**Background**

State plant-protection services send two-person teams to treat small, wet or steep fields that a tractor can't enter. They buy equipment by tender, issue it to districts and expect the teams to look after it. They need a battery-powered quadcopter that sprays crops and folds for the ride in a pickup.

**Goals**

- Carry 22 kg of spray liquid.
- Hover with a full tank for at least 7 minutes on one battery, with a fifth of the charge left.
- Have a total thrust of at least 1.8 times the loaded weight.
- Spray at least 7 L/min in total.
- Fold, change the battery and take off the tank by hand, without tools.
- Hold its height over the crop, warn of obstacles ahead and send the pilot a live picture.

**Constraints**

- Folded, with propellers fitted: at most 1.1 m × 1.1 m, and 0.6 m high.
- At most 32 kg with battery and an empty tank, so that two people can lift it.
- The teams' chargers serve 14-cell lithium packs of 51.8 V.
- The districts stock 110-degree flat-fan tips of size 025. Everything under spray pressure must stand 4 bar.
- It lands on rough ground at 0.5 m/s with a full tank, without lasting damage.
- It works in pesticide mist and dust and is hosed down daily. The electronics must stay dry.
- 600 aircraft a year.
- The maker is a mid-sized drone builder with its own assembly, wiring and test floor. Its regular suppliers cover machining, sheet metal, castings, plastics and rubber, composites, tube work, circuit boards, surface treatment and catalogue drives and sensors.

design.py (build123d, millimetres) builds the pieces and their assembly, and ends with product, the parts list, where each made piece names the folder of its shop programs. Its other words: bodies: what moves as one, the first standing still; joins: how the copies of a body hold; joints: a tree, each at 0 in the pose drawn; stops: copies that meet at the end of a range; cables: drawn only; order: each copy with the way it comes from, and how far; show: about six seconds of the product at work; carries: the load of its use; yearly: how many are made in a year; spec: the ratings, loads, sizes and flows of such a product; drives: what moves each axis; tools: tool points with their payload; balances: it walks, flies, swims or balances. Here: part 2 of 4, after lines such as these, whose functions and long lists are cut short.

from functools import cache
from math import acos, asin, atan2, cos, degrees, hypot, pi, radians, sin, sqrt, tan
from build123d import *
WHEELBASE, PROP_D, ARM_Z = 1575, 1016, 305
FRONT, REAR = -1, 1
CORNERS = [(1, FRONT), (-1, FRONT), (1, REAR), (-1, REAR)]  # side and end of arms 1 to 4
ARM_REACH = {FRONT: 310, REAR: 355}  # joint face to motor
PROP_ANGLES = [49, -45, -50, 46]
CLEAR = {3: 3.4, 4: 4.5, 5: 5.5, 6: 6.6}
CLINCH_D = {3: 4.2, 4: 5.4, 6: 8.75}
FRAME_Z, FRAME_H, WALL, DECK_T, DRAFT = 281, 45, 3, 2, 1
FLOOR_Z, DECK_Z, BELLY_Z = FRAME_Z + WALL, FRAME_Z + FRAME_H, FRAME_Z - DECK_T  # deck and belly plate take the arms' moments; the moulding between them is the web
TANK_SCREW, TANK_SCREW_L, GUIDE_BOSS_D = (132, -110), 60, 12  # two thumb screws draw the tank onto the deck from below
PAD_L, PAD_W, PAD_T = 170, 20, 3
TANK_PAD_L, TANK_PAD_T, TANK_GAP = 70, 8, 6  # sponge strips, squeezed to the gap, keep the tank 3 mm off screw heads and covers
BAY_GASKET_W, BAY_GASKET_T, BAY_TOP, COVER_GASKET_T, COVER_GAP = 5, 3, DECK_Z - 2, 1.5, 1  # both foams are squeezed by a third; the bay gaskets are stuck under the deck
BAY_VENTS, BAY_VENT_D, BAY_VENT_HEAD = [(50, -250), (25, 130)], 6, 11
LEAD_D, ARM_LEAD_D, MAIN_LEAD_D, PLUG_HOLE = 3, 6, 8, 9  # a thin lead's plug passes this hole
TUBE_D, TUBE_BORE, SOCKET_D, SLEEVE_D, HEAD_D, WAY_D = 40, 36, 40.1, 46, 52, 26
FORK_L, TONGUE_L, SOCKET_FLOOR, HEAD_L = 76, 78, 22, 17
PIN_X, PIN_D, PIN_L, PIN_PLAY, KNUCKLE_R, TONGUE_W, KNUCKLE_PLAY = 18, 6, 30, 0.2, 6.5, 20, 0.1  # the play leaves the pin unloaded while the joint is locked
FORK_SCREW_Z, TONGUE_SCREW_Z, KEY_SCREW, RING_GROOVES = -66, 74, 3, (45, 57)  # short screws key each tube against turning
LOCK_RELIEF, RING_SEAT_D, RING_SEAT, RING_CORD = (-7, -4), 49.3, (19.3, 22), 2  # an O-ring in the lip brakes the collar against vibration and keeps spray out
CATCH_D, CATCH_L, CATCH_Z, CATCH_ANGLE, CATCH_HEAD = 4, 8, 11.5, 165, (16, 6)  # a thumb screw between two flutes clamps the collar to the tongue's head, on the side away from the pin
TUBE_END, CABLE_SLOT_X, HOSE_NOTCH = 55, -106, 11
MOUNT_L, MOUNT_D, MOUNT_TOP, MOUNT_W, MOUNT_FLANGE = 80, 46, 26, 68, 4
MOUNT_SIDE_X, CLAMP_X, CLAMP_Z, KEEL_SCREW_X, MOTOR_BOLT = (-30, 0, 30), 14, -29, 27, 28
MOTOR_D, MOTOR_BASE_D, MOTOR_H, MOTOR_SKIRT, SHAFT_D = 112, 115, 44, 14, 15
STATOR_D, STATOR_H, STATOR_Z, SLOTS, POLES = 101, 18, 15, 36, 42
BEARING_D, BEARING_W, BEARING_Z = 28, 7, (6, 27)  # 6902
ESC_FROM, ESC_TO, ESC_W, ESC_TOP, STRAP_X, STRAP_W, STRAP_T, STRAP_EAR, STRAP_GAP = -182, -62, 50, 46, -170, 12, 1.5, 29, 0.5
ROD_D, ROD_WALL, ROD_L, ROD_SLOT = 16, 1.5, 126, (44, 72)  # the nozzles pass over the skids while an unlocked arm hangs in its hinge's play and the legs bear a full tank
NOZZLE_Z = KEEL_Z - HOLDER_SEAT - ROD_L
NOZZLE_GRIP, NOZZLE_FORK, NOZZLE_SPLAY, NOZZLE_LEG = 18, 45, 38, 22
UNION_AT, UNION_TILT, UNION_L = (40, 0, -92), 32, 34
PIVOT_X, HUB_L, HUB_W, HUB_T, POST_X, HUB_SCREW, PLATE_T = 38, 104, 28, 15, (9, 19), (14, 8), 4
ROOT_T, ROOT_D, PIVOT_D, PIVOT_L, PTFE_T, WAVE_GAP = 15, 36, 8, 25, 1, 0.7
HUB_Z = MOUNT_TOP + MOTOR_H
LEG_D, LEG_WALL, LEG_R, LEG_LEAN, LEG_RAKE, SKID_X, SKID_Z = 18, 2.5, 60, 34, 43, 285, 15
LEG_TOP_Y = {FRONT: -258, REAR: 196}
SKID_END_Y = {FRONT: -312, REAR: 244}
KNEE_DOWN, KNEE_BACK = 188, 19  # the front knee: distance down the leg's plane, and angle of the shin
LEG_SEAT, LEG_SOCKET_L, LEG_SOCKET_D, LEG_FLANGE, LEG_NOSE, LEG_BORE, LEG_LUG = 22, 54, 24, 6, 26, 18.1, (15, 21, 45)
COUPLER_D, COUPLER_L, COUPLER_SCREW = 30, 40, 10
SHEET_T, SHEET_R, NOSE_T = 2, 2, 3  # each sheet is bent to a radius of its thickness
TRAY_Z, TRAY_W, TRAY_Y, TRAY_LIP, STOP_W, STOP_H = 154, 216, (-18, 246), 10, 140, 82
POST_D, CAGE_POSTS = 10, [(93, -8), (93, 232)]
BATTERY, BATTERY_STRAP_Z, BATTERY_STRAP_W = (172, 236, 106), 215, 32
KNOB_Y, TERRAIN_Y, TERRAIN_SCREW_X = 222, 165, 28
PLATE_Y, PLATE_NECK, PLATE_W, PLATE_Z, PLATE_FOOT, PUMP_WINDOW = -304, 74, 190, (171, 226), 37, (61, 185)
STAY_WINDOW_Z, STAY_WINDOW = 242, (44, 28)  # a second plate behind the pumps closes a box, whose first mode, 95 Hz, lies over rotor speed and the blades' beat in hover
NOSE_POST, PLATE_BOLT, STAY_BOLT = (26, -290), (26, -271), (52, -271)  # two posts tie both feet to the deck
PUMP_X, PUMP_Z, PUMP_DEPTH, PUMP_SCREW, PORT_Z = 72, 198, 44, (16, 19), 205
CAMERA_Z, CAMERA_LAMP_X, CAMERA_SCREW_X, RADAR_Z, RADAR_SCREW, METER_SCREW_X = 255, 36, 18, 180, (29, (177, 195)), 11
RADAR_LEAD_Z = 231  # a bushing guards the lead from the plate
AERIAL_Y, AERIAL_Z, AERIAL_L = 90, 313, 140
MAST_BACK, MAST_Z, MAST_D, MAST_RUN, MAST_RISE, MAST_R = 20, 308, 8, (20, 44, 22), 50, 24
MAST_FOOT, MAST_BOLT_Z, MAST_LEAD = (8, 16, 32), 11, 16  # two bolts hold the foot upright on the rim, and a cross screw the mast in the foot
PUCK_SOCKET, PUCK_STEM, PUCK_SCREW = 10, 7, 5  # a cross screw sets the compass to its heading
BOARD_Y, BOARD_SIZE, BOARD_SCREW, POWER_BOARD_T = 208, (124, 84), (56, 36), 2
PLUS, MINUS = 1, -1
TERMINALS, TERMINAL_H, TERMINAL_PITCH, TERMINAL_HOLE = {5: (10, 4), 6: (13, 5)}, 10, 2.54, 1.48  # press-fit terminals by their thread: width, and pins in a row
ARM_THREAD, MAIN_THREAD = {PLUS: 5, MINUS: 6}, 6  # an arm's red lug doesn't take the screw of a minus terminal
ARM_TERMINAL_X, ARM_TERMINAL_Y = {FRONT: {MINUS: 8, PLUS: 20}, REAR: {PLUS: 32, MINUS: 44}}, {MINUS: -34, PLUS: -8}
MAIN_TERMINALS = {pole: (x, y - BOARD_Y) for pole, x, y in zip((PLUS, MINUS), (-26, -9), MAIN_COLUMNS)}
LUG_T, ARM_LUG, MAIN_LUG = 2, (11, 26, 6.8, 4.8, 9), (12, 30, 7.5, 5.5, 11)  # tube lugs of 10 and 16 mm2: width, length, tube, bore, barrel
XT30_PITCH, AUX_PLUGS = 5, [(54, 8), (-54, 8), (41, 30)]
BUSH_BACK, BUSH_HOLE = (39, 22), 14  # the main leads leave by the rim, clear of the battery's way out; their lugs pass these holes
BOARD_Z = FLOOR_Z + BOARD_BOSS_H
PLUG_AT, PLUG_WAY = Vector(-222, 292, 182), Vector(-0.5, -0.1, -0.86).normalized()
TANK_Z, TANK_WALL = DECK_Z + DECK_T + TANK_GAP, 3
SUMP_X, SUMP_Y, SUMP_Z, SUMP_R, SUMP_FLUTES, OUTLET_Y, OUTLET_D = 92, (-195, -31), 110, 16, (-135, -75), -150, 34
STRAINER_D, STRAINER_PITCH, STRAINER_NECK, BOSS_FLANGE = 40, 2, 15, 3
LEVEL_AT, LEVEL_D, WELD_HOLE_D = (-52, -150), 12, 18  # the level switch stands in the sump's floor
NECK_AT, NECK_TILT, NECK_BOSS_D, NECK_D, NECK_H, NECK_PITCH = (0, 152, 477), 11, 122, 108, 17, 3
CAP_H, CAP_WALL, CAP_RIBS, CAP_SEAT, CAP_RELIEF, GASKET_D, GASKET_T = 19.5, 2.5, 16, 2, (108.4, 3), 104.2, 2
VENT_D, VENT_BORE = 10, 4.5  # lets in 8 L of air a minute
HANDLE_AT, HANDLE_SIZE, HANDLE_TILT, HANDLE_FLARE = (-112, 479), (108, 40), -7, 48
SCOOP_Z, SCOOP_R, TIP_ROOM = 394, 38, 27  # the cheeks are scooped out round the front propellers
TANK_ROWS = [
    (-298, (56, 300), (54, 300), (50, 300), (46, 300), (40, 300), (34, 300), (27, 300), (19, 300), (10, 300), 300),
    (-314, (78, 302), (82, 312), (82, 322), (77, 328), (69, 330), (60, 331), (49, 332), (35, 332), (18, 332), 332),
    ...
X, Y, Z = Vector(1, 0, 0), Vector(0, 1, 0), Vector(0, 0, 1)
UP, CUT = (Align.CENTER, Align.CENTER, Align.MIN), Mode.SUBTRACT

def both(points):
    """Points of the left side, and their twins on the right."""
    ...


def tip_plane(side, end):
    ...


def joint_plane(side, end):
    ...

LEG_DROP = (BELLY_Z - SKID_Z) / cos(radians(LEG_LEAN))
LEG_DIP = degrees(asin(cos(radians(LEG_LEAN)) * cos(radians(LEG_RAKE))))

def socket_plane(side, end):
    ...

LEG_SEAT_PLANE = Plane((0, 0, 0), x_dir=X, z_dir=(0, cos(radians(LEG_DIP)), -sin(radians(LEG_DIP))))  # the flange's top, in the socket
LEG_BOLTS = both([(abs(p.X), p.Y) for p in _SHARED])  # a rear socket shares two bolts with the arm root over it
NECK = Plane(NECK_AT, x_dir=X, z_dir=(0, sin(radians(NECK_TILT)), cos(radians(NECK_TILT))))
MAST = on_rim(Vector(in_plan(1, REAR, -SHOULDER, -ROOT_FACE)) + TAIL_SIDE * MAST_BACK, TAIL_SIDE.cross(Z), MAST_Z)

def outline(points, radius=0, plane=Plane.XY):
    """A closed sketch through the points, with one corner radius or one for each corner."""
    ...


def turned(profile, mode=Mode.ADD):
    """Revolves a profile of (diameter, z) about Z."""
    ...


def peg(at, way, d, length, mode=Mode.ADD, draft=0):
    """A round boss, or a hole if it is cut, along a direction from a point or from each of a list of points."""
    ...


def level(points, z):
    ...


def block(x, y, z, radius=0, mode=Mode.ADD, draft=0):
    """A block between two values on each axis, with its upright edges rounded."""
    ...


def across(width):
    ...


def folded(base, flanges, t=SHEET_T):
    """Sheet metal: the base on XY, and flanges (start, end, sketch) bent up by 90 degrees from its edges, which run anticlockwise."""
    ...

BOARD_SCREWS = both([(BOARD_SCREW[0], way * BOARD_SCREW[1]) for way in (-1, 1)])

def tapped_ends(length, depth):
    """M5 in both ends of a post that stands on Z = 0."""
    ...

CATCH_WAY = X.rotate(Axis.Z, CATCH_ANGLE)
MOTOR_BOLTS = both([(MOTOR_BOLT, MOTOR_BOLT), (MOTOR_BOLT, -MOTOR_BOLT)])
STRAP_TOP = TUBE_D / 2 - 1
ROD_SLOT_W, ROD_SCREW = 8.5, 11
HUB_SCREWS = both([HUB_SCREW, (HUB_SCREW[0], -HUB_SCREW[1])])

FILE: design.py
# Landing gear

def leg_corners(end):
    """The leg's centre line in its plane, from the socket's floor to the skid."""
    rake = radians(LEG_RAKE)
    start, last = (LEG_SEAT * sin(rake), -LEG_SEAT * cos(rake)), (end * (SKID_END_Y[end] - LEG_TOP_Y[end]), -LEG_DROP)
    if end == REAR:
        return [start, (LEG_DROP * tan(rake), -LEG_DROP), last]
    knee = KNEE_DOWN * tan(rake)
    return [start, (knee, -KNEE_DOWN), (knee - (LEG_DROP - KNEE_DOWN) * tan(radians(KNEE_BACK)), -LEG_DROP), last]


def leg(end):
    corners = leg_corners(end)
    with BuildPart() as tube:
        with BuildLine() as path:
            FilletPolyline(*corners, radius=LEG_R)
        with BuildSketch(Plane(Vector(corners[0]), z_dir=Vector(corners[1]) - Vector(corners[0]))):
            Circle(LEG_D / 2)
            Circle(LEG_D / 2 - LEG_WALL, mode=CUT)
        sweep(path=path.wire())
        peg((corners[-1][0] + COUPLER_SCREW, corners[-1][1], -LEG_D), Z, 4.2, 2 * LEG_D, CUT)
    return tube.part


def make_front_leg():
    return leg(FRONT)


def make_rear_leg():
    return leg(REAR)


SKID_L = SKID_END_Y[REAR] - SKID_END_Y[FRONT] - 1


def make_skid():
    with BuildPart() as skid:
        Cylinder(LEG_D / 2, SKID_L)
        Cylinder(LEG_D / 2 - LEG_WALL, SKID_L, mode=CUT)
        for way in (1, -1):
            peg((-LEG_D, 0, way * (SKID_L / 2 + 0.5 - COUPLER_SCREW)), X, 4.2, 2 * LEG_D, CUT)
    return skid.part


_HALF = [(COUPLER_D - 7, COUPLER_L / 2), (COUPLER_D, COUPLER_L / 2 - 5), (COUPLER_D, 1.5), (COUPLER_D - 3, 1.5)]
COUPLER_SKIN = _HALF + [(d, -z) for d, z in _HALF[::-1]]
COUPLER_BORE = [(LEG_BORE + 1.1, -COUPLER_L / 2), (LEG_BORE + 0.1, 0.5 - COUPLER_L / 2), (LEG_BORE + 0.1, COUPLER_L / 2 - 0.5), (LEG_BORE + 1.1, COUPLER_L / 2)]


def make_skid_coupler():
    with BuildPart() as coupler:
        turned(COUPLER_SKIN + COUPLER_BORE)
        for way in (1, -1):
            peg((0, 0, way * COUPLER_SCREW), X, CLEAR[4], COUPLER_D, CUT)
            peg((0, 0, way * COUPLER_SCREW), -X, 4, COUPLER_D, CUT)
    return coupler.part


def leg_flange():
    (wide, front), _, (narrow, back), _ = LEG_BOLTS
    half = [(14, -LEG_NOSE), (wide + 9.5, front), (narrow + 5, back + 9)]
    return outline(half + [(-x, y) for x, y in half[::-1]], 6)


def leg_socket_casting(stock=0):
    """Z runs down the leg from the belly plate."""
    with BuildPart() as socket:
        block(across(LEG_LUG[0]), (-LEG_LUG[1], -8.5), (LEG_SOCKET_L, -30), 1.5, draft=-0.6)  # the pinch clamp's lug, parted into two ears
        block(across(6), (-LEG_LUG[1] - 4, -4), (LEG_SOCKET_L, -30), mode=CUT, draft=0.7)
        peg((0, 0, -30), Z, LEG_SOCKET_D + 2.9, LEG_SOCKET_L + 30, draft=1)
        split(bisect_by=LEG_SEAT_PLANE.offset(-1), keep=Keep.BOTTOM)
        extrude(LEG_SEAT_PLANE * leg_flange(), LEG_FLANGE, dir=-LEG_SEAT_PLANE.z_dir)
        split(bisect_by=Plane.XZ.offset(1 - LEG_NOSE * sin(radians(LEG_DIP))))  # a flat for the gate
        bore = LEG_BORE - 2 * stock
        turned([(0, -40), (LEG_BORE - 4.6, -40), (LEG_BORE - 2, LEG_SEAT - 0.6), (bore - 1.2 * bool(stock), LEG_SEAT), (bore, LEG_SOCKET_L), (0, LEG_SOCKET_L)], CUT)
        block(across(3.2), (-LEG_LUG[1], -4), (LEG_SOCKET_L, LEG_SOCKET_L - 20), mode=CUT, draft=1.5)
    return socket.part


def make_leg_socket():
    with BuildPart() as socket:
        add(leg_socket_casting())
        for x, y in LEG_BOLTS:
            peg(LEG_SEAT_PLANE.from_local_coords((x, y, 0)), -LEG_SEAT_PLANE.z_dir, CLEAR[5], LEG_FLANGE, CUT)
        peg((0, 5 - LEG_LUG[1], LEG_LUG[2]), X, CLEAR[4], LEG_LUG[0], CUT)
        peg((0, 5 - LEG_LUG[1], LEG_LUG[2]), -X, 4, LEG_LUG[0], CUT)
    return socket.part


# Battery cage, nose plate and mast

def tray_sheet():
    x, (y0, y1) = TRAY_W / 2 - SHEET_T - SHEET_R, TRAY_Y
    with BuildSketch() as base:
        add(outline([(-x, y0), (x, y0), (x, y1), (-x, y1)]))
        with Locations(*both([(42, 50)])):
            RectangleRounded(56, 96, 10, mode=CUT)
        for places, d in ((both(CAGE_POSTS), CLEAR[5]), (both([(TERRAIN_SCREW_X, TERRAIN_Y)]), CLEAR[3]), ([(0, KNOB_Y)], CLINCH_D[6])):
            with Locations(*places):
                Circle(d / 2, mode=CUT)
    flap = lambda width, height, r: outline([(-width / 2, 0), (width / 2, 0), (width / 2, height), (-width / 2, height)], [0, 0, r, r])
    lip = flap(y1 - y0, TRAY_LIP, 4)
    return base.sketch, [((x, y0), (x, y1), lip), ((-x, y1), (-x, y0), lip), ((-STOP_W / 2, y0), (STOP_W / 2, y0), flap(STOP_W, STOP_H, 8))]


def make_battery_tray():
    with BuildPart() as tray:
        folded(*tray_sheet())
    return tray.part


POST_L, POST_TAP = BELLY_Z - TRAY_Z - SHEET_T, 12


def make_cage_post():
    with BuildPart() as post:
        Cylinder(POST_D / 2, POST_L, align=UP)
        tapped_ends(POST_L, POST_TAP)
    return post.part


PUMP_HOLES = [(-PUMP_SCREW[0], k * PUMP_SCREW[1]) for k in (1, 0, -1)] + [(k * PUMP_SCREW[0], -PUMP_SCREW[1]) for k in (0, 1)]  # down the inlet's side and along the foot
PUMP_SCREWS = both([(PUMP_X + x, PUMP_Z + z) for x, z in PUMP_HOLES])
STAY_Y, STAY_SCREWS = PLATE_Y + 2 * NOSE_T + PUMP_DEPTH, [(x, z) for x, z in PUMP_SCREWS if abs(x) < PUMP_WINDOW[0]]
RADAR_SCREWS = both([(RADAR_SCREW[0], z) for z in RADAR_SCREW[1]])
CAMERA_SCREWS, METER_SCREWS = both([(CAMERA_SCREW_X, CAMERA_Z)]), both([(METER_SCREW_X, PORT_Z)])


def nose_foot(width, length, face_y, holes):
    """The flange of a plate whose outer face stands at face_y; holes are (place on the left side, diameter)."""
    with BuildSketch() as foot:
        add(outline([(-width / 2, 0), (width / 2, 0), (width / 2, length), (-width / 2, length)], [0, 0, 5, 5]))
        for (x, y), d in holes:
            with Locations(*both([(x, abs(y - face_y) - 2 * NOSE_T)])):
                Circle(d / 2, mode=CUT)
    return foot.sketch


def nose_sheet():
    top, (low, high) = BELLY_Z - 3 * NOSE_T, PLATE_Z  # its foot lies under the stay's
    half = [(PLATE_W / 2, low), (PLATE_W / 2, PUMP_WINDOW[1]), PUMP_WINDOW, (PUMP_WINDOW[0], high), (PLATE_NECK / 2, high), (PLATE_NECK / 2, top)]
    with BuildSketch() as base:
        add(outline(half + [(-x, z) for x, z in half[::-1]], [5, 5, 3, 5, 5, 0, 0, 5, 5, 3, 5, 5]))
        with Locations(*PUMP_SCREWS, *RADAR_SCREWS, *CAMERA_SCREWS, *METER_SCREWS):
            Circle(CLEAR[3] / 2, mode=CUT)
        with Locations((0, CAMERA_Z)):
            Circle(5, mode=CUT)
        with Locations((0, RADAR_LEAD_Z)):
            Circle(PLUG_HOLE / 2, mode=CUT)
    foot = nose_foot(PLATE_NECK, PLATE_FOOT, PLATE_Y, [(NOSE_POST, CLEAR[5]), (PLATE_BOLT, CLINCH_D[4])])
    return base.sketch, [((PLATE_NECK / 2, top), (-PLATE_NECK / 2, top), foot)]


def stay_sheet():
    x, low, top = PUMP_WINDOW[0], PLATE_Z[0], BELLY_Z - 2 * NOSE_T
    with BuildSketch() as base:
        add(outline([(-x, low), (x, low), (x, top), (-x, top)], [5, 5, 0, 0]))
        with Locations(*STAY_SCREWS):
            Circle(CLEAR[3] / 2, mode=CUT)
        with Locations((0, STAY_WINDOW_Z)):
            RectangleRounded(*STAY_WINDOW, 8, mode=CUT)
    foot = nose_foot(2 * x, STAY_Y - PLATE_Y - 4 * NOSE_T, STAY_Y, [(NOSE_POST, CLEAR[5]), (PLATE_BOLT, CLEAR[4]), (STAY_BOLT, CLINCH_D[4])])
    return base.sketch, [((x, top), (-x, top), foot)]


def make_pump_stay():
    with BuildPart() as stay:
        folded(*stay_sheet(), NOSE_T)
    return stay.part


def make_nose_plate():
    with BuildPart() as plate:
        folded(*nose_sheet(), NOSE_T)
    return plate.part


def mast_corners():
    """X = 0 on the frame's rim."""
    foot = X * MAST_RUN[0]
    knee = foot + Vector(cos(radians(MAST_RISE)), 0, sin(radians(MAST_RISE))) * MAST_RUN[1]
    return [Vector(), foot, knee, knee + Z * MAST_RUN[2]]


MAST_CROSS_HOLES = [X * MAST_FOOT[0] / 2, mast_corners()[-1] - Z * PUCK_SCREW]  # for the screws of the foot and of the antenna


def make_antenna_mast():
    with BuildPart() as mast:
        with BuildLine() as path:
            FilletPolyline(*mast_corners(), radius=MAST_R)
        with BuildSketch(Plane.YZ):
            Circle(MAST_D / 2)
        sweep(path=path.wire())
        peg([place - Y * MAST_D for place in MAST_CROSS_HOLES], Y, 3, 2 * MAST_D, CUT)
    return mast.part


def make_mast_foot():
    thick, width, height = MAST_FOOT
    with BuildPart() as foot:
        block((0, thick), across(width), across(height))
        peg((0, 0, 0), X, MAST_D + 0.1, thick, CUT)
        peg([(0, 0, z) for z in across(2 * MAST_BOLT_Z)], X, 4.2, thick, CUT)
        peg(MAST_CROSS_HOLES[0], Y, 3.1, width, CUT)
    return foot.part


ARM_TERMINALS = {pole: [(side * ARM_TERMINAL_X[end][pole], ARM_TERMINAL_Y[pole]) for side, end in CORNERS] for pole in (PLUS, MINUS)}
TERMINAL_PLACES = {ARM_THREAD[PLUS]: ARM_TERMINALS[PLUS], ARM_THREAD[MINUS]: ARM_TERMINALS[MINUS] + list(MAIN_TERMINALS.values())}


def terminal_pins(size):
    pins = TERMINALS[size][1]
    row = [(k - (pins - 1) / 2) * TERMINAL_PITCH for k in range(pins)]
    return [(x, y) for x in row for y in row]


def make_power_board():
    with BuildPart() as board:
        block(across(BOARD_SIZE[0]), across(BOARD_SIZE[1]), (0, POWER_BOARD_T), 3)
        for x, y in BOARD_SCREWS:
            peg((x, y, 0), Z, 3.2, POWER_BOARD_T, CUT)
        peg([(x + dx, y + dy, 0) for size, places in TERMINAL_PLACES.items() for x, y in places for dx, dy in terminal_pins(size)], Z, TERMINAL_HOLE, POWER_BOARD_T, CUT)
        peg([(x + dx, y, 0) for x, y in AUX_PLUGS for dx in across(XT30_PITCH)], Z, 1.9, POWER_BOARD_T, CUT)
    return board.part


# Tank

def eased(points):
    """Rounds a polygon by cutting its corners twice."""
    for _ in range(2):
        points = [a + (b - a) * t for a, b in zip(points, points[1:]) for t in (0.25, 0.75)]
    return points


def canopy(inset):
    """The sculpted top, draped through the rows and closed by the tank's flat underside."""
    rows = [eased([*(Vector(x, y, z) for x, z in half), Vector(0, y, spine), *(Vector(-x, y, z) for x, z in half[::-1])]) for y, *half, spine in TANK_ROWS]
    net = [eased(line) for line in zip(*rows)]
    at = lambda i, j: net[min(max(i, 0), len(net) - 1)][min(max(j, 0), len(net[0]) - 1)]
    inward = lambda i, j: (at(i + 1, j) - at(i - 1, j)).cross(at(i, j + 1) - at(i, j - 1)).normalized()
    skin = Face.make_surface_from_array_of_points([[p + inward(i, j) * inset for j, p in enumerate(line)] for i, line in enumerate(net)], tol=0.15, min_deg=3, max_deg=3)
    return min(Solid.make_box(500, 700, 250, Plane((-250, -350, TANK_Z + inset))).split(skin, Keep.ALL), key=lambda s: s.volume)


def sump(inset):
    (y0, y1), low, high = SUMP_Y, SUMP_Z + inset, TANK_Z + 10
    side = [(y0 + inset, high), (y0 + inset, low), (y1 - 50 - 0.27 * inset, low), (y1 - inset, low + 29 - 0.42 * inset), (y1 - inset, high)]
    with BuildPart() as part:
        extrude(outline(side, plane=Plane.YZ), SUMP_X - inset, both=True)
        fillet([e for e in part.edges() if e.center().Z < high - 1], SUMP_R - inset)
        for x, y in both([(SUMP_X + 11, y) for y in SUMP_FLUTES]):  # stiffening flutes
            with BuildSketch(Plane.XZ.offset(-y)) as flute:
                with Locations((x, (SUMP_Z + TANK_Z) / 2 + 6)):
                    SlotCenterToCenter(130, 2 * (19 + inset), rotation=90)
                split(bisect_by=Plane.YZ.offset(x))
            revolve(axis=Axis((x, y, 0), Z), mode=CUT)
    return part.part


@cache
def tank_form(inset):
    """The tank's outside, or with an inset the room in it."""
    length, height = HANDLE_SIZE
    with BuildPart() as form:
        add(canopy(inset))
        with Locations(*[tip_plane(side, FRONT).origin + Z * (SCOOP_Z - ARM_Z) for side in (1, -1)]):
            Torus(PROP_D / 2 + TIP_ROOM - SCOOP_R, SCOOP_R + inset, mode=CUT)
        for k in range(-2, 3):  # the hand hole flares to both sides
            flare = HANDLE_FLARE * k * k / 4
            with BuildSketch(Plane.YZ.offset(k * 45)):
                with Locations((HANDLE_AT[0], HANDLE_AT[1] + 0.7 * flare)):
                    Ellipse(length / 2 + flare + inset, height / 2 + 0.8 * flare + 1.05 * inset, rotation=HANDLE_TILT)
        loft(mode=CUT)
        boss = outline([(0, -50), (NECK_BOSS_D / 2 - inset, -50), (NECK_BOSS_D / 2 - inset, -inset), (0, -inset)], [0, 0, 5 - inset, 0], Plane.XZ)
        add(NECK * Solid.revolve(boss.face(), 360, Axis.Z))
        add(sump(inset))
        under = lambda e: abs(e.center().Z - TANK_Z - inset) < 0.01
        creases = lambda low, high: form.edges().filter_by(GeomType.BSPLINE).filter_by(lambda e: e.length > 150 and low < e.center().Z < high and not under(e))
        handle, neck, scoops = creases(460, 520), creases(420, 460), creases(SCOOP_Z - SCOOP_R, SCOOP_Z + SCOOP_R)
        fillet(scoops, 4 - inset)
        fillet(handle, 6 - inset)
        fillet(neck, 6 + inset)
        fillet(form.edges().filter_by(lambda e: under(e) and e.length < 200), 3 + inset)
        if not inset:
            fillet(form.edges().filter_by(lambda e: under(e) and e.length > 200), TANK_WALL)
    return form.part


NECK_BORE = 96
TANK_HOLES = [((0, OUTLET_Y, SUMP_Z), OUTLET_D), *[(place, WELD_HOLE_D) for place in [(*LEVEL_AT, SUMP_Z), *level(both([TANK_SCREW]), TANK_Z)]]]  # for the spin-welded fittings

def make_tank():
    """Outside and inside are sewn together by the rim of the filler mouth."""
    faces = [NECK * Face.revolve(Edge.make_line((NECK_BORE / 2, 0, 0), (NECK_BORE / 2, 0, -TANK_WALL)), 360, Axis.Z)]
    for inset in (0, TANK_WALL):
        top = NECK.offset(-inset)
        for face in tank_form(inset).faces():
            mouth = face.geom_type == GeomType.PLANE and (face.center() - top.origin).length < 0.01
            faces.append(face.make_holes([Wire.make_circle(NECK_BORE / 2, top)]) if mouth else face)
    with BuildPart() as tank:
        add(Solid(Shell(faces)))
        for place, d in TANK_HOLES:
            peg(place, Z, d, TANK_WALL + 1, CUT)
        sides = [face for half in tank.solid().split(Plane.YZ, Keep.ALL) for face in half.faces() if face.geom_type != GeomType.PLANE or abs(face.center().X) > 0.001]
        add(Solid(Shell(sides)), clean=False, mode=Mode.REPLACE)  # keeps the mould's parting line
    return tank.part


CAP_CORE = NECK_D - 1.1 * NECK_PITCH


def cap_moulding():
    """Z stands on the sealing face."""
    outer, low = NECK_D + 2 * CAP_WALL, CAP_WALL - CAP_H
    with BuildPart() as cap:
        turned([(0, CAP_WALL), (outer - 3, CAP_WALL), (outer, CAP_WALL - 1.5), (outer + 0.6, low), (CAP_CORE - 0.1, low), (GASKET_D, 0), (0, 0)])
        with BuildSketch(Plane.XY.offset(low)):
            with PolarLocations(outer / 2, CAP_RIBS):
                RectangleRounded(3.2, 9, 1)
        extrude(amount=CAP_H - 2, taper=1.5)
        turned([(outer - 6, CAP_WALL), (outer - 7, CAP_WALL + 1.2), (outer - 10, CAP_WALL + 1.2), (outer - 11, CAP_WALL)])
        peg((0, 0, 0), Z, VENT_D, CAP_WALL, CUT)
    return cap.part


def make_filler_cap():
    with BuildPart() as cap:
        add(cap_moulding())
        peg((0, 0, -CAP_SEAT), -Z, NECK_D, CAP_H, CUT)
        peg((0, 0, -CAP_SEAT), -Z, *CAP_RELIEF, CUT)
    return cap.part


# Bought units

def carbon_tube(reach):
    """Cut and drilled to order; X = 0 under the motor."""
    start = SOCKET_FLOOR - reach
    with BuildPart() as tube:
        peg((start, 0, 0), X, TUBE_D, TUBE_END - start)
        peg((start, 0, 0), X, TUBE_BORE, TUBE_END - start, CUT)
        peg([(x, -TUBE_D, 0) for x in (TONGUE_SCREW_Z - reach, *MOUNT_SIDE_X)], Y, KEY_SCREW + 0.2, 2 * TUBE_D, CUT)
        block((CABLE_SLOT_X - 20, CABLE_SLOT_X + 20), across(19), (0, TUBE_D), 6, CUT)
        block((MOUNT_L / 2 - 2, TUBE_END + 10), across(HOSE_NOTCH), (0, -TUBE_D), 3, CUT)
    return tube.part


def make_front_tube():
    return carbon_tube(ARM_REACH[FRONT])


def make_rear_tube():
    return carbon_tube(ARM_REACH[REAR])


MOTOR_HUB_D, PHASE_Z, MOTOR_TAP = 36, 7, 10
PHASE_PLUG, PHASE_PLUG_X = (20, 6), (-74, -52)  # the motor's keyed plug, which the speed controller slides onto


def make_motor_base():
    with BuildPart() as base:
        turned([(BEARING_D, 0), (MOTOR_BASE_D - 8, 0), (MOTOR_BASE_D, 3), (MOTOR_BASE_D, MOTOR_SKIRT), (MOTOR_BASE_D - 3, MOTOR_SKIRT), (MOTOR_BASE_D - 3, 4), (MOTOR_BASE_D - 8, 2.5), (MOTOR_HUB_D + 4, 2.5),
                (MOTOR_HUB_D + 4, STATOR_Z), (MOTOR_HUB_D, STATOR_Z), (MOTOR_HUB_D, BEARING_Z[1] + BEARING_W), (BEARING_D, BEARING_Z[1] + BEARING_W), (BEARING_D, BEARING_Z[1]),
                (BEARING_D - 3, BEARING_Z[1]), (BEARING_D - 3, BEARING_Z[0] + BEARING_W), (BEARING_D, BEARING_Z[0] + BEARING_W)])
        peg(level(MOTOR_BOLTS, 0), Z, 9, MOTOR_TAP + 1)
        peg(level(MOTOR_BOLTS, 0), Z, 4, MOTOR_TAP, CUT)
        peg([(x, way * 43, 0) for x in (-14, 0, 14) for way in (1, -1)], Z, 10, 3, CUT)
        block((-MOTOR_D, 10 - MOTOR_D / 2), across(PHASE_PLUG[0]), [PHASE_Z + z for z in across(PHASE_PLUG[1])], mode=CUT)
    return base.part


def phase_plug_section(x, z, play=0):
    """One corner is cut off as the key."""
    w, h = (size / 2 + play for size in PHASE_PLUG)
    return outline([(-w, z - h), (w, z - h), (w, z + h - 2), (w - 2, z + h), (-w, z + h)], plane=Plane.YZ.offset(x))


def make_motor_plug():
    with BuildPart() as plug:
        extrude(phase_plug_section(PHASE_PLUG_X[0], PHASE_Z), PHASE_PLUG_X[1] - PHASE_PLUG_X[0], dir=X)
        chamfer(plug.edges().group_by(Axis.X)[0], 0.5)
    return plug.part


def make_motor_stator():
    with BuildPart() as stator:
        with BuildSketch(Plane.XY.offset(STATOR_Z)):
            Circle(38)
            Circle(33, mode=CUT)
            Circle(MOTOR_HUB_D / 2 + 3)
            with PolarLocations(27, 6):
                Rectangle(16, 4)
            with PolarLocations((37 + STATOR_D / 2) / 2, SLOTS):
                Rectangle(STATOR_D / 2 - 37, 3.4)
            Circle(MOTOR_HUB_D / 2, mode=CUT)
        extrude(amount=STATOR_H)
    return stator.part


def make_motor_windings():
    with BuildPart() as windings:
        turned([(77, STATOR_Z - 3), (97, STATOR_Z - 3), (97, STATOR_Z + STATOR_H + 3), (77, STATOR_Z + STATOR_H + 3)])
        with Locations((0, 0, STATOR_Z)), PolarLocations(44, SLOTS):
            Box(14, 3.4, STATOR_H, align=UP, mode=CUT)
        block((-46, -41), across(20), (PHASE_Z - 3, STATOR_Z - 2))  # the three leads' ends
    return windings.part


def make_motor_magnets():
    with BuildPart() as magnets:
        with BuildSketch(Plane.XY.offset(STATOR_Z)):
            Circle(MOTOR_D / 2 - 2)
            Circle(STATOR_D / 2 + 0.5, mode=CUT)
            with PolarLocations(STATOR_D / 2 + 1, POLES):
                Rectangle(3, 1.2, mode=CUT)
        extrude(amount=STATOR_H)
    return magnets.part


def make_motor_bearing():
    with BuildPart() as bearing:
        turned([(SHAFT_D + 0.04, 0), (19, 0), (19, 0.4), (24.5, 0.4), (24.5, 0), (BEARING_D, 0), (BEARING_D, BEARING_W), (24.5, BEARING_W), (24.5, BEARING_W - 0.4), (19, BEARING_W - 0.4),
                (19, BEARING_W), (SHAFT_D + 0.04, BEARING_W)])
    return bearing.part


def make_motor_bell():
    seat = BEARING_Z[1] + BEARING_W
    with BuildPart() as bell:
        turned([(0, BEARING_Z[0] - 3), (19, BEARING_Z[0] - 3), (19, BEARING_Z[0] - 0.05), (SHAFT_D, BEARING_Z[0] - 0.05), (SHAFT_D, seat + 0.05), (19, seat + 0.05), (19, seat + 1), (44, seat + 1), (50, MOTOR_H - 3),
                (MOTOR_D - 10, MOTOR_H - 4), (MOTOR_D - 4, MOTOR_H - 6), (MOTOR_D - 4, MOTOR_SKIRT + 0.6), (MOTOR_D, MOTOR_SKIRT + 0.6), (MOTOR_D, MOTOR_H - 3), (MOTOR_D - 5, MOTOR_H - 1), (60, MOTOR_H),
                (SHAFT_D, MOTOR_H), (SHAFT_D, MOTOR_H + 5), (SHAFT_D - 2, MOTOR_H + 6), (0, MOTOR_H + 6)])
        with Locations((0, 0, MOTOR_H - 7)), PolarLocations(MOTOR_D / 2 - 1, 12):
            Box(6, 20, 2.4, mode=CUT)  # cooling slots
        peg(level(HUB_SCREWS, MOTOR_H), -Z, 4, 9, CUT)
    return bell.part


def make_speed_controller():
    low = TUBE_D / 2
    with BuildPart() as esc:
        side = [(ESC_FROM, low), (ESC_TO, low), (ESC_TO, ESC_TOP - 8), (ESC_TO - 12, ESC_TOP), (ESC_FROM + 7, ESC_TOP), (ESC_FROM, ESC_TOP - 7)]
        extrude(outline(side, plane=Plane.XZ), ESC_W / 2, both=True)
        chamfer([e for e in esc.edges() if abs(e.center().Y) > ESC_W / 2 - 1 and e.center().Z > ESC_TOP - 6], 3)
        block((ESC_FROM + 12, ESC_FROM + 46), across(32), (ESC_TOP, ESC_TOP + 4), 4, draft=30)  # raised pad
        extrude(phase_plug_section(ESC_TO, MOUNT_TOP + PHASE_Z, 0.15), ESC_TO - PHASE_PLUG_X[0] + 0.5, dir=-X, mode=CUT)
        with Locations(*[(ESC_FROM, y, 33) for y in range(-18, 19, 6)]):
            Box(6, 2.5, 14, mode=CUT)  # fins on the end face
        for way in (1, -1):
            block((ESC_FROM + 22, ESC_TO - 20), (way * (ESC_W / 2 - 1), way * ESC_W), (30, 33), mode=CUT)
            finger = [(ESC_TO - 16, way * 14), (ESC_TO - 16, way * 25), (ESC_TO, way * 33), (6 - MOTOR_BOLT, way * 33), (6 - MOTOR_BOLT, way * 23.5), (ESC_TO + 8, way * 23.5), (ESC_TO, way * 14)]
            extrude(outline(finger, plane=Plane.XY.offset(MOUNT_TOP - MOUNT_FLANGE)), 4, dir=-Z)
            peg((-MOTOR_BOLT, way * MOTOR_BOLT, MOUNT_TOP), -Z, CLEAR[4], 10, CUT)
            block((STRAP_X - 6, STRAP_X + 6), (way * 22, way * (STRAP_EAR + 4)), (STRAP_TOP + STRAP_GAP, STRAP_TOP + 8), 2)  # the strap's ears stop short, so that it squeezes the tube
            peg((STRAP_X, way * STRAP_EAR, STRAP_TOP), Z, 3, 8, CUT)
    return esc.part


NOZZLE_PLACES = [Pos(0, 0, -NOZZLE_FORK) * Rot(180 + way * NOZZLE_SPLAY, 0, 0) * Pos(0, 0, NOZZLE_LEG) for way in (1, -1)]


def make_nozzle_body():
    """Twin outlet with a diaphragm anti-drip valve; Z = 0 at the drop rod's end."""
    with BuildPart() as body:
        turned([(0, 0), (ROD_D + 0.1, 0), (ROD_D + 0.1, NOZZLE_GRIP), (21, NOZZLE_GRIP), (22, -2), (22, -20), (18, -22), (18, -25), (29, -27), (29, -40), (20, -NOZZLE_FORK - 4), (0, -NOZZLE_FORK - 6)])
        peg((0, 0, -9), X, 22, 22)
        with BuildSketch(Plane.YZ.offset(14)), Locations((0, -9)):  # the valve's ribbed nut
            Circle(14.5)
            with PolarLocations(14.5, 8, 22.5):
                Circle(1.8)
        extrude(amount=9)
        peg((23, 0, -9), X, 18, 13, draft=4)
        peg((36, 0, -9), -X, 10, 1.5, CUT)
        block(across(12), across(36), (-28, -39), 2)
        peg((8.05, 0, ROD_SCREW), X, 8, 4.95)
        peg((0, 0, ROD_SCREW), X, 3, 14, CUT)
        peg((0, 0, 0), Z, ROD_D + 0.1, NOZZLE_GRIP, CUT)
        peg((0, 0, 0), Z, 5, 6)  # barb
        for place in NOZZLE_PLACES:
            peg(place.position, -Plane(place).z_dir, 15, NOZZLE_LEG)
            peg(place.position, Plane(place).z_dir, 14, 8)
        for place in NOZZLE_PLACES:
            peg(place.position + Plane(place).z_dir * 8, -Plane(place).z_dir, 3, NOZZLE_LEG + 8, CUT)
        peg((0, 0, 6), -Z, 3.6, NOZZLE_FORK + 8, CUT)
    return body.part


def make_nozzle_cap():
    with BuildPart() as cap:
        turned([(14, 0), (24, 0), (25, 2), (25, 14), (20, 19), (10, 19), (10, 8), (14, 8)])
        for way in (1, -1):
            block(across(5), (way * 11, way * 17), (1, 13), 1.5)
            block((way * 11, way * 15), across(7), (1, 11), 1.5)
    return cap.part


def make_nozzle_tip():
    with BuildPart() as tip:
        turned([(3, 8), (10, 8), (10, 21), (6, 25), (1.2, 25), (1.2, 22), (3, 20)])
        block(across(12), across(1.4), (23, 26), mode=CUT)
    return tip.part


COLLET_L = 3


def collet(at, way, d):
    """The release ring of a push-in fitting, on its neck."""
    peg(at, way, d - 3, COLLET_L)
    peg(Vector(at) + way * (COLLET_L - 1.5), way, d, 1.5)


def make_hose_union():
    with BuildPart() as union:
        end = UNION_L / 2 - COLLET_L
        turned([(4, -end), (12, -end), (12, -3), (9.5, -1), (9.5, 1), (14, 3), (14, end), (4, end)])
        for way, d in ((-1, 12), (1, 14)):
            collet((0, 0, way * end), Z * way, d)
        peg((0, 0, -UNION_L), Z, 4, 2 * UNION_L, CUT)
    return union.part


Y_SPREAD, Y_LENGTH, Y_TOP = 7, 40, 272


def make_hose_y():
    with BuildPart() as fitting:
        for way in (1, -1):
            peg((0, way * Y_SPREAD, -COLLET_L), -Z, 14.4, 22 - COLLET_L)
            collet((0, way * Y_SPREAD, -COLLET_L), Z, 13)
        peg((0, 0, -16), -Z, 15, Y_LENGTH - COLLET_L - 16)
        collet((0, 0, COLLET_L - Y_LENGTH), -Z, 14)
        peg([(0, way * Y_SPREAD, 0) for way in (1, -1)], -Z, 5, 19, CUT)
        peg((0, -Y_SPREAD, -17), Y, 4.6, 2 * Y_SPREAD, CUT)
        peg((0, 0, -16), -Z, 5, Y_LENGTH, CUT)
    return fitting.part


PUMP_W, PUMP_H, PUMP_Y, PORT_L, METER_W = 46, 52, PLATE_Y + NOSE_T + PUMP_DEPTH / 2, 14, 36


def make_pump_head():
    """Z is the motor's axis, the inlet is at -X. Both Y faces are tapped alike, for the nose plate and the stay, so the right pump is turned round."""
    with BuildPart() as pump:
        block(across(PUMP_W), across(PUMP_DEPTH), across(PUMP_H), 4)
        peg((0, 0, PUMP_H / 2), Z, 38, 8)
        block(across(PUMP_W - 10), across(34), (-PUMP_H / 2, -PUMP_H / 2 - 12), 8)
        for way, d in ((1, 14), (-1, 16)):
            peg((way * PUMP_W / 2, 0, PORT_Z - PUMP_Z), X * way, d, PORT_L - COLLET_L)
            collet((way * (PUMP_W / 2 + PORT_L - COLLET_L), 0, PORT_Z - PUMP_Z), X * way, d)
        peg((-PUMP_W, 0, PORT_Z - PUMP_Z), X, 6, 2 * PUMP_W, CUT)
        peg((0, 0, PUMP_H / 2 + 8), -Z, 5.05, 20, CUT)
        for way in (1, -1):
            ribs = [(-8, 22), (-5, -9), (-1, -9), (-3, 17), (15, 17), (13, -9), (17, -9), (20, 22)]
            extrude(outline(ribs, 1, Plane.XZ.offset(way * 22)), 4, dir=Y * -way)
            peg([(x, way * 22, z) for x, z in PUMP_HOLES], Y * -way, 3, 9, CUT)
    return pump.part


def make_pump_rotor():
    foot = PUMP_H / 2 + 8
    with BuildPart() as rotor:
        turned([(0, foot - 19.9), (5, foot - 19.9), (5, foot + 0.5), (35, foot + 0.5), (35, foot + 23), (30, foot + 26), (0, foot + 26)])
        for z in (foot + 8, foot + 17):  # seams of the bell
            turned([(34, z), (36, z - 0.8), (36, z + 0.8)], CUT)
    return rotor.part


METER_INLET = -30


def make_flow_meter():
    with BuildPart() as meter:
        block(across(METER_W), across(PUMP_DEPTH), across(32), 3)
        peg((-METER_W / 2 - 5, 0, 0), X, 13, METER_W + 10)
        peg((0, 0, 0), -Z, 17, -METER_INLET)
        peg((-METER_W, 0, 0), X, 6, 2 * METER_W, CUT)
        peg((0, 0, METER_INLET), Z, 9, 5 - METER_INLET, CUT)
        peg([(x, -22, 0) for x, _ in METER_SCREWS], Y, 3, 9, CUT)
    return meter.part


CAMERA_T = 22


def make_camera():
    """Z points forward from the nose plate."""
    with BuildPart() as camera:
        with BuildSketch():
            SlotOverall(2 * CAMERA_LAMP_X + 38, 38)
        extrude(amount=CAMERA_T)
        fillet(camera.edges().group_by(Axis.Z)[-1], 3)
        with BuildSketch(Plane.XY.offset(CAMERA_T)):  # the seam round the front window
            SlotOverall(2 * CAMERA_LAMP_X + 30, 30)
            offset(amount=-1, mode=CUT)
        extrude(amount=-0.8, mode=CUT)
        peg((0, 0, CAMERA_T), Z, 20, 5, draft=10)
        peg((0, 0, CAMERA_T + 5), -Z, 9, 2, CUT)
        peg(both([(CAMERA_LAMP_X, 0, CAMERA_T)]), -Z, 22, 3, CUT)
        peg(both([(CAMERA_SCREW_X, 0, 0)]), Z, 3, 9, CUT)
    return camera.part


def make_camera_lamp():
    with BuildPart() as lamp:
        turned([(0, 0), (22, 0), (22, 3), (14, 4.5), (0, 5)])
    return lamp.part


RADAR_W, RADAR_FOOT, RADAR_T, RADAR_GLAND = 72, 4, 20, 3.5


def make_obstacle_radar():
    with BuildPart() as radar:
        block(across(RADAR_W), across(RADAR_W + 4), (RADAR_FOOT, RADAR_FOOT + RADAR_T), 8)
        fillet(radar.edges().group_by(Axis.Z)[-1], 3)
        with BuildSketch(Plane.XY.offset(RADAR_FOOT + 8)):  # the groove between base and radome
            Rectangle(2 * RADAR_W, 2 * RADAR_W)
            RectangleRounded(RADAR_W - 4, RADAR_W, 6, mode=CUT)
        extrude(amount=4, mode=CUT)
        peg((0, RADAR_W / 2, RADAR_FOOT + RADAR_T / 2), Y, 14, RADAR_GLAND + 2, draft=10)  # cable gland
        feet = [(x, z - RADAR_Z, 0) for x, z in RADAR_SCREWS]
        peg(feet, Z, 8, RADAR_FOOT)
        peg(feet, Z, 3, 9, CUT)
    return radar.part


def make_terrain_radar():
    with BuildPart() as radar:
        block(across(80), across(76), (0, -13), 8)
        fillet(radar.edges().group_by(Axis.Z)[0], 3)
        peg(both([(TERRAIN_SCREW_X, 0, 0)]), -Z, 3, 9, CUT)
    return radar.part


def case(length, width, height):
    """A cased board with a raised socket block at each end of its lid."""
    with BuildPart() as box:
        block(across(length), across(width), (0, height), 3)
        chamfer(box.edges().group_by(Axis.Z)[-1], 1)
        for way in (1, -1):
            block((way * (length / 2 - 10), way * (length / 2 - 3)), across(width - 8), (height, height + MODULE_SOCKET))
    return box.part


CONTROLLER_SIZE, MODULE_SIZE, MODULE_SOCKET = (72, 46, 17), (26, 40, 14), 2


def make_flight_controller():
    return case(*CONTROLLER_SIZE)


def make_power_module():
    return case(*MODULE_SIZE)


def make_receiver():
    return case(*MODULE_SIZE)


def board_plug(width, length, height):
    """A mated plug and socket lying on the board; the leads leave at -Y."""
    with BuildPart() as plug:
        shell = [(-width / 2, 0), (width / 2, 0), (width / 2, height * 0.7), (width * 0.35, height), (-width / 2, height)]
        extrude(outline(shell, plane=Plane.XZ), length, dir=-Y)
        block(across(width + 2), (-length / 2 - 0.4, -length / 2 + 0.4), (height - 1, height), mode=CUT)
    return plug.part


AUX_PLUG, TERMINAL_TAP = (10, 22, 5.5), 9


def make_aux_plug():
    return board_plug(*AUX_PLUG)


def terminal(size):
    """Z = 0 on the board; the square pins, 1.6 across their corners, are drawn round, as they sit in their holes"""
    with BuildPart() as part:
        block(across(TERMINALS[size][0]), across(TERMINALS[size][0]), (0, TERMINAL_H))
        peg(level(terminal_pins(size), 0), -Z, TERMINAL_HOLE + 0.04, 3.5)
        peg((0, 0, TERMINAL_H), -Z, size, TERMINAL_TAP, CUT)
    return part.part


def lug(size, width, length, tube, bore, barrel):
    """The palm lies on Z = 0, and the lead leaves along X."""
    end = length - width / 2
    with BuildPart() as part:
        Cylinder(width / 2, LUG_T, align=UP)
        block((0, width / 2), across(width), (0, LUG_T))
        for x, across_flats, height, radius in ((width / 2, width, LUG_T, 0.2 * LUG_T), (end - barrel, tube, tube, tube / 2 - 0.2)):
            with BuildSketch(Plane.YZ.offset(x)), Locations((0, height / 2)):
                RectangleRounded(across_flats, height, radius)
        loft()
        peg((end - barrel, 0, tube / 2), X, tube - 0.1, barrel)
        peg((end, 0, tube / 2), -X, bore, barrel - 0.5, CUT)
        peg((0, 0, 0), Z, {5: 5.3, 6: 6.4}[size], LUG_T, CUT)
    return part.part


def make_battery():
    width, length, height = BATTERY
    with BuildPart() as battery:
        block(across(width), (0, length), (0, height), 4)
        for z in (14, height - 16):  # seams of the case
            with BuildSketch(Plane.XY.offset(z)):
                with Locations((0, length / 2)):
                    Rectangle(width + 2, length + 2)
                    RectangleRounded(width - 2, length - 2, 3, mode=CUT)
            extrude(amount=2, mode=CUT)
        for z in (20, height - 20):  # sunk panels in the rear face, each with a button and four charge lamps
            block(across(76), (length - 3, length), (z - 13, z + 13), mode=CUT)
            peg((22, length - 3, z), Y, 16, 2.5)
            peg([(4 - 11 * k, length - 3, z) for k in range(4)], Y, 4, 2)
        for side in (1, -1):
            block((side * 51, side * 52.5), (length - 1, length), (0, height), mode=CUT)
    return battery.part


def make_battery_strap():
    width, length, _ = BATTERY
    with BuildPart() as strap:
        block(across(width + 3), (-SHEET_T - 1.5, length + 1.5), across(BATTERY_STRAP_W), 5.5)
        block((-72, -42), (length, length + 7), across(BATTERY_STRAP_W + 4), 2)  # buckle
        block(across(width), (-SHEET_T, length), across(2 * BATTERY_STRAP_W), 4, CUT)
    return strap.part


PLUG_L, PLUG_PITCH, PLUG_CUP, PLUG_W, PLUG_T = 36, 20, 24, 42, 23


def main_plug(way, cups, d):
    with BuildPart() as plug:
        block(across(PLUG_W), across(PLUG_T), (way * 0.2, way * (PLUG_L - 12)), 6)
        block(across(PLUG_W - 2), across(PLUG_T - 1.5), (way * (PLUG_L - 12), way * PLUG_L), 6, draft=8)
        peg([(x, 0, way * PLUG_L) for x in cups], Z * -way, d + 0.2, PLUG_CUP, CUT)
    return plug.part


def make_battery_plug():
    return main_plug(-1, [0], 14)


def make_aircraft_plug():
    return main_plug(1, across(PLUG_PITCH), MAIN_LEAD_D)


def make_plug_cap():
    with BuildPart() as cap:
        block(across(22), across(14), (0, -30), 4)
        block(across(18), across(10), (-6, -30), 3, CUT)
    return cap.part


AERIAL_STUD = 12


def make_aerial():
    """X = 0 on the frame's rim."""
    with BuildPart() as aerial:
        peg((0, 0, 0), -X, 6, AERIAL_STUD)
        peg((0, 0, 0), X, 11, 9)
        peg((7, 0, 9), -Z, 12, 46)
        peg((7, 0, -37), -Z, 8, AERIAL_L - 37, draft=0.5)
    return aerial.part


def make_satellite_antenna():
    """The mast's end stands at Z = 0."""
    with BuildPart() as puck:
        turned([(MAST_D + 0.1, -PUCK_SOCKET), (15, -PUCK_SOCKET), (17, 0), (50, 2), (54, 5), (52, 10), (36, 13), (0, 14), (0, 0), (MAST_D + 0.1, 0)])
        peg((0, PUCK_STEM, -PUCK_SCREW), Y, 7, 4, CUT)
        peg((0, 0, -PUCK_SCREW), Y, 3.1, PUCK_STEM, CUT)
    return puck.part


def make_status_lamp():
    with BuildPart() as lamp:
        extrude(outline([(-9, -17), (9, -17), (9, 17), (-9, 17)], 3, Plane.YZ), 7)
        peg((7, 0, 4), X, 9, 2, draft=20)
    return lamp.part


def weld_foot(hole, flange, thick=BOSS_FLANGE):
    """The pilot and flange of a spin-weld fitting, as (diameter, z); Z = 0 on the tank's skin."""
    return [(hole - 0.2, TANK_WALL), (hole - 0.2, 0), (flange, 0), (flange, -thick)]


INSERT_TAP, LEVEL_BOSS_H, LEVEL_L = 15, 7, 26


def make_tank_insert():
    """Blind, so that no liquid reaches the thread; its flange stands on the deck."""
    top = INSERT_TAP + 3 - TANK_GAP
    with BuildPart() as insert:
        turned([(0, top), (WELD_HOLE_D - 4, top), *weld_foot(WELD_HOLE_D, 24, TANK_GAP), (6, -TANK_GAP), (6, INSERT_TAP - TANK_GAP), (0, INSERT_TAP - TANK_GAP)])
    return insert.part


def make_level_boss():
    with BuildPart() as boss:
        turned([(LEVEL_D, TANK_WALL), *weld_foot(WELD_HOLE_D, 26, LEVEL_BOSS_H), (LEVEL_D, -LEVEL_BOSS_H)])
    return boss.part


def make_level_sensor():
    """Z = 0 on the tank's skin; the prism switches with a quarter of a litre left. The seal under its head isn't drawn"""
    with BuildPart() as sensor:
        turned([(0, 14), (8, 10), (8, TANK_WALL), (LEVEL_D, TANK_WALL), (LEVEL_D, -LEVEL_BOSS_H), (12, -LEVEL_L + 9), (8, -LEVEL_L + 9), (8, -LEVEL_L), (0, -LEVEL_L)])
        with BuildSketch(Plane.XY.offset(-LEVEL_BOSS_H)):
            RegularPolygon(8.5, 6, major_radius=False)
        extrude(amount=-6)
    return sensor.part


OUTLET_DROP, OUTLET_REACH, OUTLET_BORE, STRAINER_SEAL, STRAINER_RIBS = 31, 30, 28, 2, 18
STRAINER_FLOOR = STRAINER_NECK + STRAINER_SEAL - 0.4


def make_tank_outlet():
    with BuildPart() as outlet:
        turned([(OUTLET_BORE, TANK_WALL), *weld_foot(OUTLET_D, 48), (STRAINER_D, -BOSS_FLANGE), (STRAINER_D, -STRAINER_NECK), (OUTLET_BORE, -STRAINER_NECK)])
    return outlet.part


def make_strainer():
    """The ribbed cap carries the screen, and screws off to clean it and to drain the tank."""
    rim, low = -BOSS_FLANGE - 2, -STRAINER_FLOOR - 4
    with BuildPart() as cap:
        turned([(0, 22), (18, 22), (22, -STRAINER_FLOOR), (STRAINER_D, -STRAINER_FLOOR), (STRAINER_D, rim), (49, rim), (49, low + 2), (45, low), (20, low), (20, -OUTLET_DROP - 9), (0, -OUTLET_DROP - 9)])
        with BuildSketch(Plane.XY.offset(rim)):
            with PolarLocations(24.5, STRAINER_RIBS):
                RectangleRounded(3, 3.6, 1)
        extrude(amount=low + 2 - rim)
        peg((0, 0, -OUTLET_DROP), -Y, 16, OUTLET_REACH)
        peg((0, 0, -OUTLET_DROP), -Y, 9, OUTLET_REACH, CUT)
        peg((0, 0, 19), -Z, 13, OUTLET_DROP + 24, CUT)
        peg([(-STRAINER_D / 2 + 2, 0, z) for z in (-9, 2, 13)], X, 8, STRAINER_D - 4, CUT)  # the screen's windows
    return cap.part


def make_filler_neck():
    bore = NECK_BORE - 6
    with BuildPart() as neck:
        turned([(bore, -TANK_WALL), (NECK_BORE - 0.2, -TANK_WALL), (NECK_BORE - 0.2, 0), (NECK_D + 3, 0), (NECK_D + 3, 1.5), (NECK_D, 1.5), (NECK_D, NECK_H), (NECK_BORE, NECK_H), (NECK_BORE, 4), (bore, 2)])
    return neck.part


def make_vent_valve():
    with BuildPart() as valve:
        turned([(VENT_BORE, -7), (VENT_D - 3, -7), (VENT_D + 1.4, 0), (VENT_D, 0), (VENT_D, CAP_WALL), (VENT_D + 4, CAP_WALL), (VENT_D + 2, CAP_WALL + 1), (VENT_BORE, CAP_WALL + 1)])
    return valve.part


def make_pad():
    with BuildPart() as pad:
        Box(PAD_L, PAD_W, PAD_T, align=UP)
    return pad.part


def make_tank_pad():
    with BuildPart() as pad:
        Box(TANK_PAD_L, PAD_W, TANK_PAD_T, align=UP)
    return pad.part


def make_bay_vent():
    """Snaps into the floor from below, and lets the bay and its barometer breathe. Its membrane and seal aren't drawn"""
    with BuildPart() as vent:
        turned([(0, -3), (BAY_VENT_HEAD - 1, -3), (BAY_VENT_HEAD, 0), (BAY_VENT_D - 0.2, 0), (BAY_VENT_D - 0.2, WALL + 0.1), (BAY_VENT_D + 0.8, WALL + 0.1), (BAY_VENT_D - 1, WALL + 3), (3.6, WALL + 3), (3.6, -1.5), (0, -1.5)])
        block(across(1.2), across(2 * BAY_VENT_D), (0.5, WALL + 3), mode=CUT)
    return vent.part


def make_lead_grommet():
    """Z points from its head through the panel."""
    shank = PLUG_HOLE - 0.1
    with BuildPart() as bushing:
        turned([(LEAD_D, -1.5), (PLUG_HOLE + 3, -1.5), (PLUG_HOLE + 3, 0), (shank, 0), (shank, NOSE_T + 0.1), (shank + 0.9, NOSE_T + 0.1), (shank - 1, NOSE_T + 2), (LEAD_D, NOSE_T + 2)])
    return bushing.part


BUSH_HEAD, BUSH_TAIL = 7.2, 10.8


def make_lead_bushing():
    """Z points out of the rim."""
    with BuildPart() as bushing:
        turned([(8, BUSH_HEAD), (15.4, BUSH_HEAD), (17, BUSH_HEAD - 0.8), (17, 0), (BUSH_HOLE - 0.2, 0), (BUSH_HOLE - 0.2, -WALL - 0.1), (BUSH_HOLE + 1, -WALL - 0.1), (BUSH_HOLE - 1.8, -BUSH_TAIL), (8, -BUSH_TAIL)])
        for way in (1, -1):
            block(across(20), (way * 6.2, way * 10), (0, -BUSH_TAIL), mode=CUT)
            block(across(20), (way * 7.5, way * 10), (0, BUSH_HEAD), mode=CUT)
    return bushing.part


# Standard parts

def ring(bore, outside, height):
    with BuildPart() as part:
        turned([(bore, 0), (outside, 0), (outside, height), (bore, height)])
    return part.part


def screw(d, length, head, key):
    """The head is a profile of (diameter, z) from its rim to its top."""
    with BuildPart() as part:
        turned([(0, -length), (0.77 * d, -length), (d, 0.12 * d - length), (d, 0), *head, (0, head[-1][1])])
        with BuildSketch(Plane.XY.offset(head[-1][1])):
            RegularPolygon(key / 2, 6, major_radius=False)
        extrude(amount=-0.55 * head[-1][1], mode=CUT)
    return part.part


@cache
def cap_screw(d, length):
    """ISO 4762."""
    head, key = {3: (5.5, 2.5), 4: (7, 3), 5: (8.5, 4), 6: (10, 5)}[d]
    return screw(d, length, [(head, 0), (head, 0.9 * d), (0.9 * head, d)], key)


@cache
def button_screw(d, length):
    """ISO 7380."""
    return screw(d, length, [(1.9 * d, 0), (1.9 * d, 0.08 * d), (1.7 * d, 0.24 * d), (1.3 * d, 0.44 * d), (0.8 * d, 0.55 * d)], {3: 2, 4: 2.5, 5: 3}[d] * 0.98)


def make_cover_screw():
    """ISO 10642; the head's top is at Z = 0."""
    with BuildPart() as part:
        turned([(0, -8), (2.4, -8), (3, -7.7), (3, -1.86), (6.72, 0), (0, 0)])
        with BuildSketch():
            RegularPolygon(1, 6, major_radius=False)
        extrude(amount=-1.1, mode=CUT)
    return part.part


@cache
def nut(d, flats, height, collar):
    """ISO 10511."""
    with BuildPart() as part:
        with BuildSketch():
            RegularPolygon(flats / 2, 6, major_radius=False)
        extrude(amount=height)
        peg((0, 0, height), Z, 0.93 * flats, collar, draft=15)
        peg((0, 0, 0), Z, d, height + collar, CUT)
    return part.part


def make_root_screw():
    """A button head on a captive washer, whose underside is at Z = 0."""
    with BuildPart() as part:
        add(button_screw(5, 12).moved(Pos(0, 0, 1)))
        Cylinder(7.5, 1, align=UP)
    return part.part


def terminal_screw(d):
    """A cap screw on a captive conical spring washer, which is drawn pressed flat with its underside at Z = 0"""
    with BuildPart() as part:
        add(cap_screw(d, 10).moved(Pos(0, 0, 1)))
        Cylinder(d / 2 + 2.5, 1, align=UP)
    return part.part


def make_collar_ring():
    with BuildPart() as part:
        Torus((SLEEVE_D + RING_SEAT_D) / 4, RING_CORD / 2)
    return part.part


def make_lens_screw():
    return screw(2.9, 22, [(5.5, 0), (5.5, 1.4), (3.6, 2.4)], 2)


def make_blade_bolt():
    """ISO 7379; the shoulder's end is at Z = 0."""
    with BuildPart() as bolt:
        turned([(0, -11), (4.8, -11), (6, -10.4), (6, -2.6), (4.6, -2.6), (4.6, 0), (PIVOT_D - 0.03, 0), (PIVOT_D - 0.03, PIVOT_L), (13, PIVOT_L), (13, PIVOT_L + 5), (12, PIVOT_L + 5.5), (0, PIVOT_L + 5.5)])
        with BuildSketch(Plane.XY.offset(PIVOT_L + 5.5)):
            RegularPolygon(2, 6, major_radius=False)
        extrude(amount=-3.3, mode=CUT)
    return bolt.part


def make_collar_catch():
    """Z = 0 under the head; the tip bears on the tongue."""
    head, height = CATCH_HEAD
    with BuildPart() as knob:
        turned([(0, -CATCH_L), (CATCH_D - 1, -CATCH_L), (CATCH_D, 0.5 - CATCH_L), (CATCH_D, 0), (head, 0), (head, height), (0, height)])
    return knob.part


def make_hinge_pin():
    with BuildPart() as pin:
        turned([(0, 0), (PIN_D - 1, 0), (PIN_D, 0.5), (PIN_D, PIN_L - 0.5), (PIN_D - 1, PIN_L), (0, PIN_L)])
    return pin.part


def clinch_nut(d, body, height):
    with BuildPart() as part:
        turned([(d, -0.9), (CLINCH_D[d], -0.9), (CLINCH_D[d], 0), (body, 0), (body, height), (d, height)])
    return part.part


def thumb_screw(length):
    with BuildPart() as knob:
        turned([(0, -length), (4.8, -length), (6, 0.6 - length), (6, 0), (12, 0), (12, 10), (24, 10), (24, 15), (0, 15)])
    return knob.part


def facing(point, way):
    """The place of a screw or nut whose Z points along way."""
    return Location(Plane(Vector(point), z_dir=way))


TIPS = [Location(tip_plane(*corner)) for corner in CORNERS]
JOINTS = [Location(joint_plane(*corner)) for corner in CORNERS]
CATCHES = [joint * facing(CATCH_WAY * (HEAD_D / 2 + CATCH_L) + Z * CATCH_Z, CATCH_WAY) for joint in JOINTS]
MOTORS = [tip * Pos(0, 0, MOUNT_TOP) for tip in TIPS]
HUBS = [Pos(tip.position + Z * HUB_Z) * Rot(0, 0, angle) for tip, angle in zip(TIPS, PROP_ANGLES)]
PIVOTS = [hub * Rot(0, 0, turn) * Pos(PIVOT_X, 0, HUB_T) for hub in HUBS for turn in (0, 180)]
BLADES = [pivot * Pos(0, 0, PTFE_T + ROOT_T / 2) for pivot in PIVOTS]

LAMPS = [tip * Location(Plane.YZ.offset(TUBE_END)) for tip in TIPS]
NOZZLES = [tip * Pos(0, 0, NOZZLE_Z) for tip in TIPS]
SOCKETS = [Location(socket_plane(*corner)) for corner in CORNERS]
SKID_OUT = {side: Vector(side * cos(radians(LEG_LEAN)), 0, sin(radians(LEG_LEAN))) for side in (1, -1)}
COUPLERS = [Location(Plane((side * SKID_X, SKID_END_Y[end], SKID_Z), x_dir=SKID_OUT[side], z_dir=Y)) for side, end in CORNERS]
PUMPS = [Pos(side * PUMP_X, PUMP_Y, PUMP_Z) * Rot(0, 0, turn) for side, turn in ((1, 0), (-1, 180))]
CAMERA = Location(Plane((0, PLATE_Y, CAMERA_Z), x_dir=X, z_dir=-Y))
BOARD = Pos(0, BOARD_Y, BOARD_Z)
PLUG = Plane(PLUG_AT, x_dir=Y.cross(PLUG_WAY), z_dir=PLUG_WAY)
PLUG_CAP_AT = Vector(-196, 300, 136)
CAP = Location(NECK.offset(NECK_H + GASKET_T))
UNION_WAY = Vector(cos(radians(UNION_TILT)), 0, sin(radians(UNION_TILT)))
PADS = [Pos(0, y, TRAY_Z + SHEET_T) for y in (-8, 130, 200)]
TANK_PADS = [Pos(x, y, DECK_Z + DECK_T) * Rot(0, 0, turn) for x, y, turn in both([(68, -290.5, 0), (110, -165, 90), (120, -10, 90), (40, 125, 0), (100, 210, 90)])]
COVER_Z, PUCK = DECK_Z + DECK_T + COVER_GAP, Location(MAST) * Pos(mast_corners()[-1])
PLATE_BACK, LUG_Z = PLATE_Y + NOSE_T, POWER_BOARD_T + TERMINAL_H
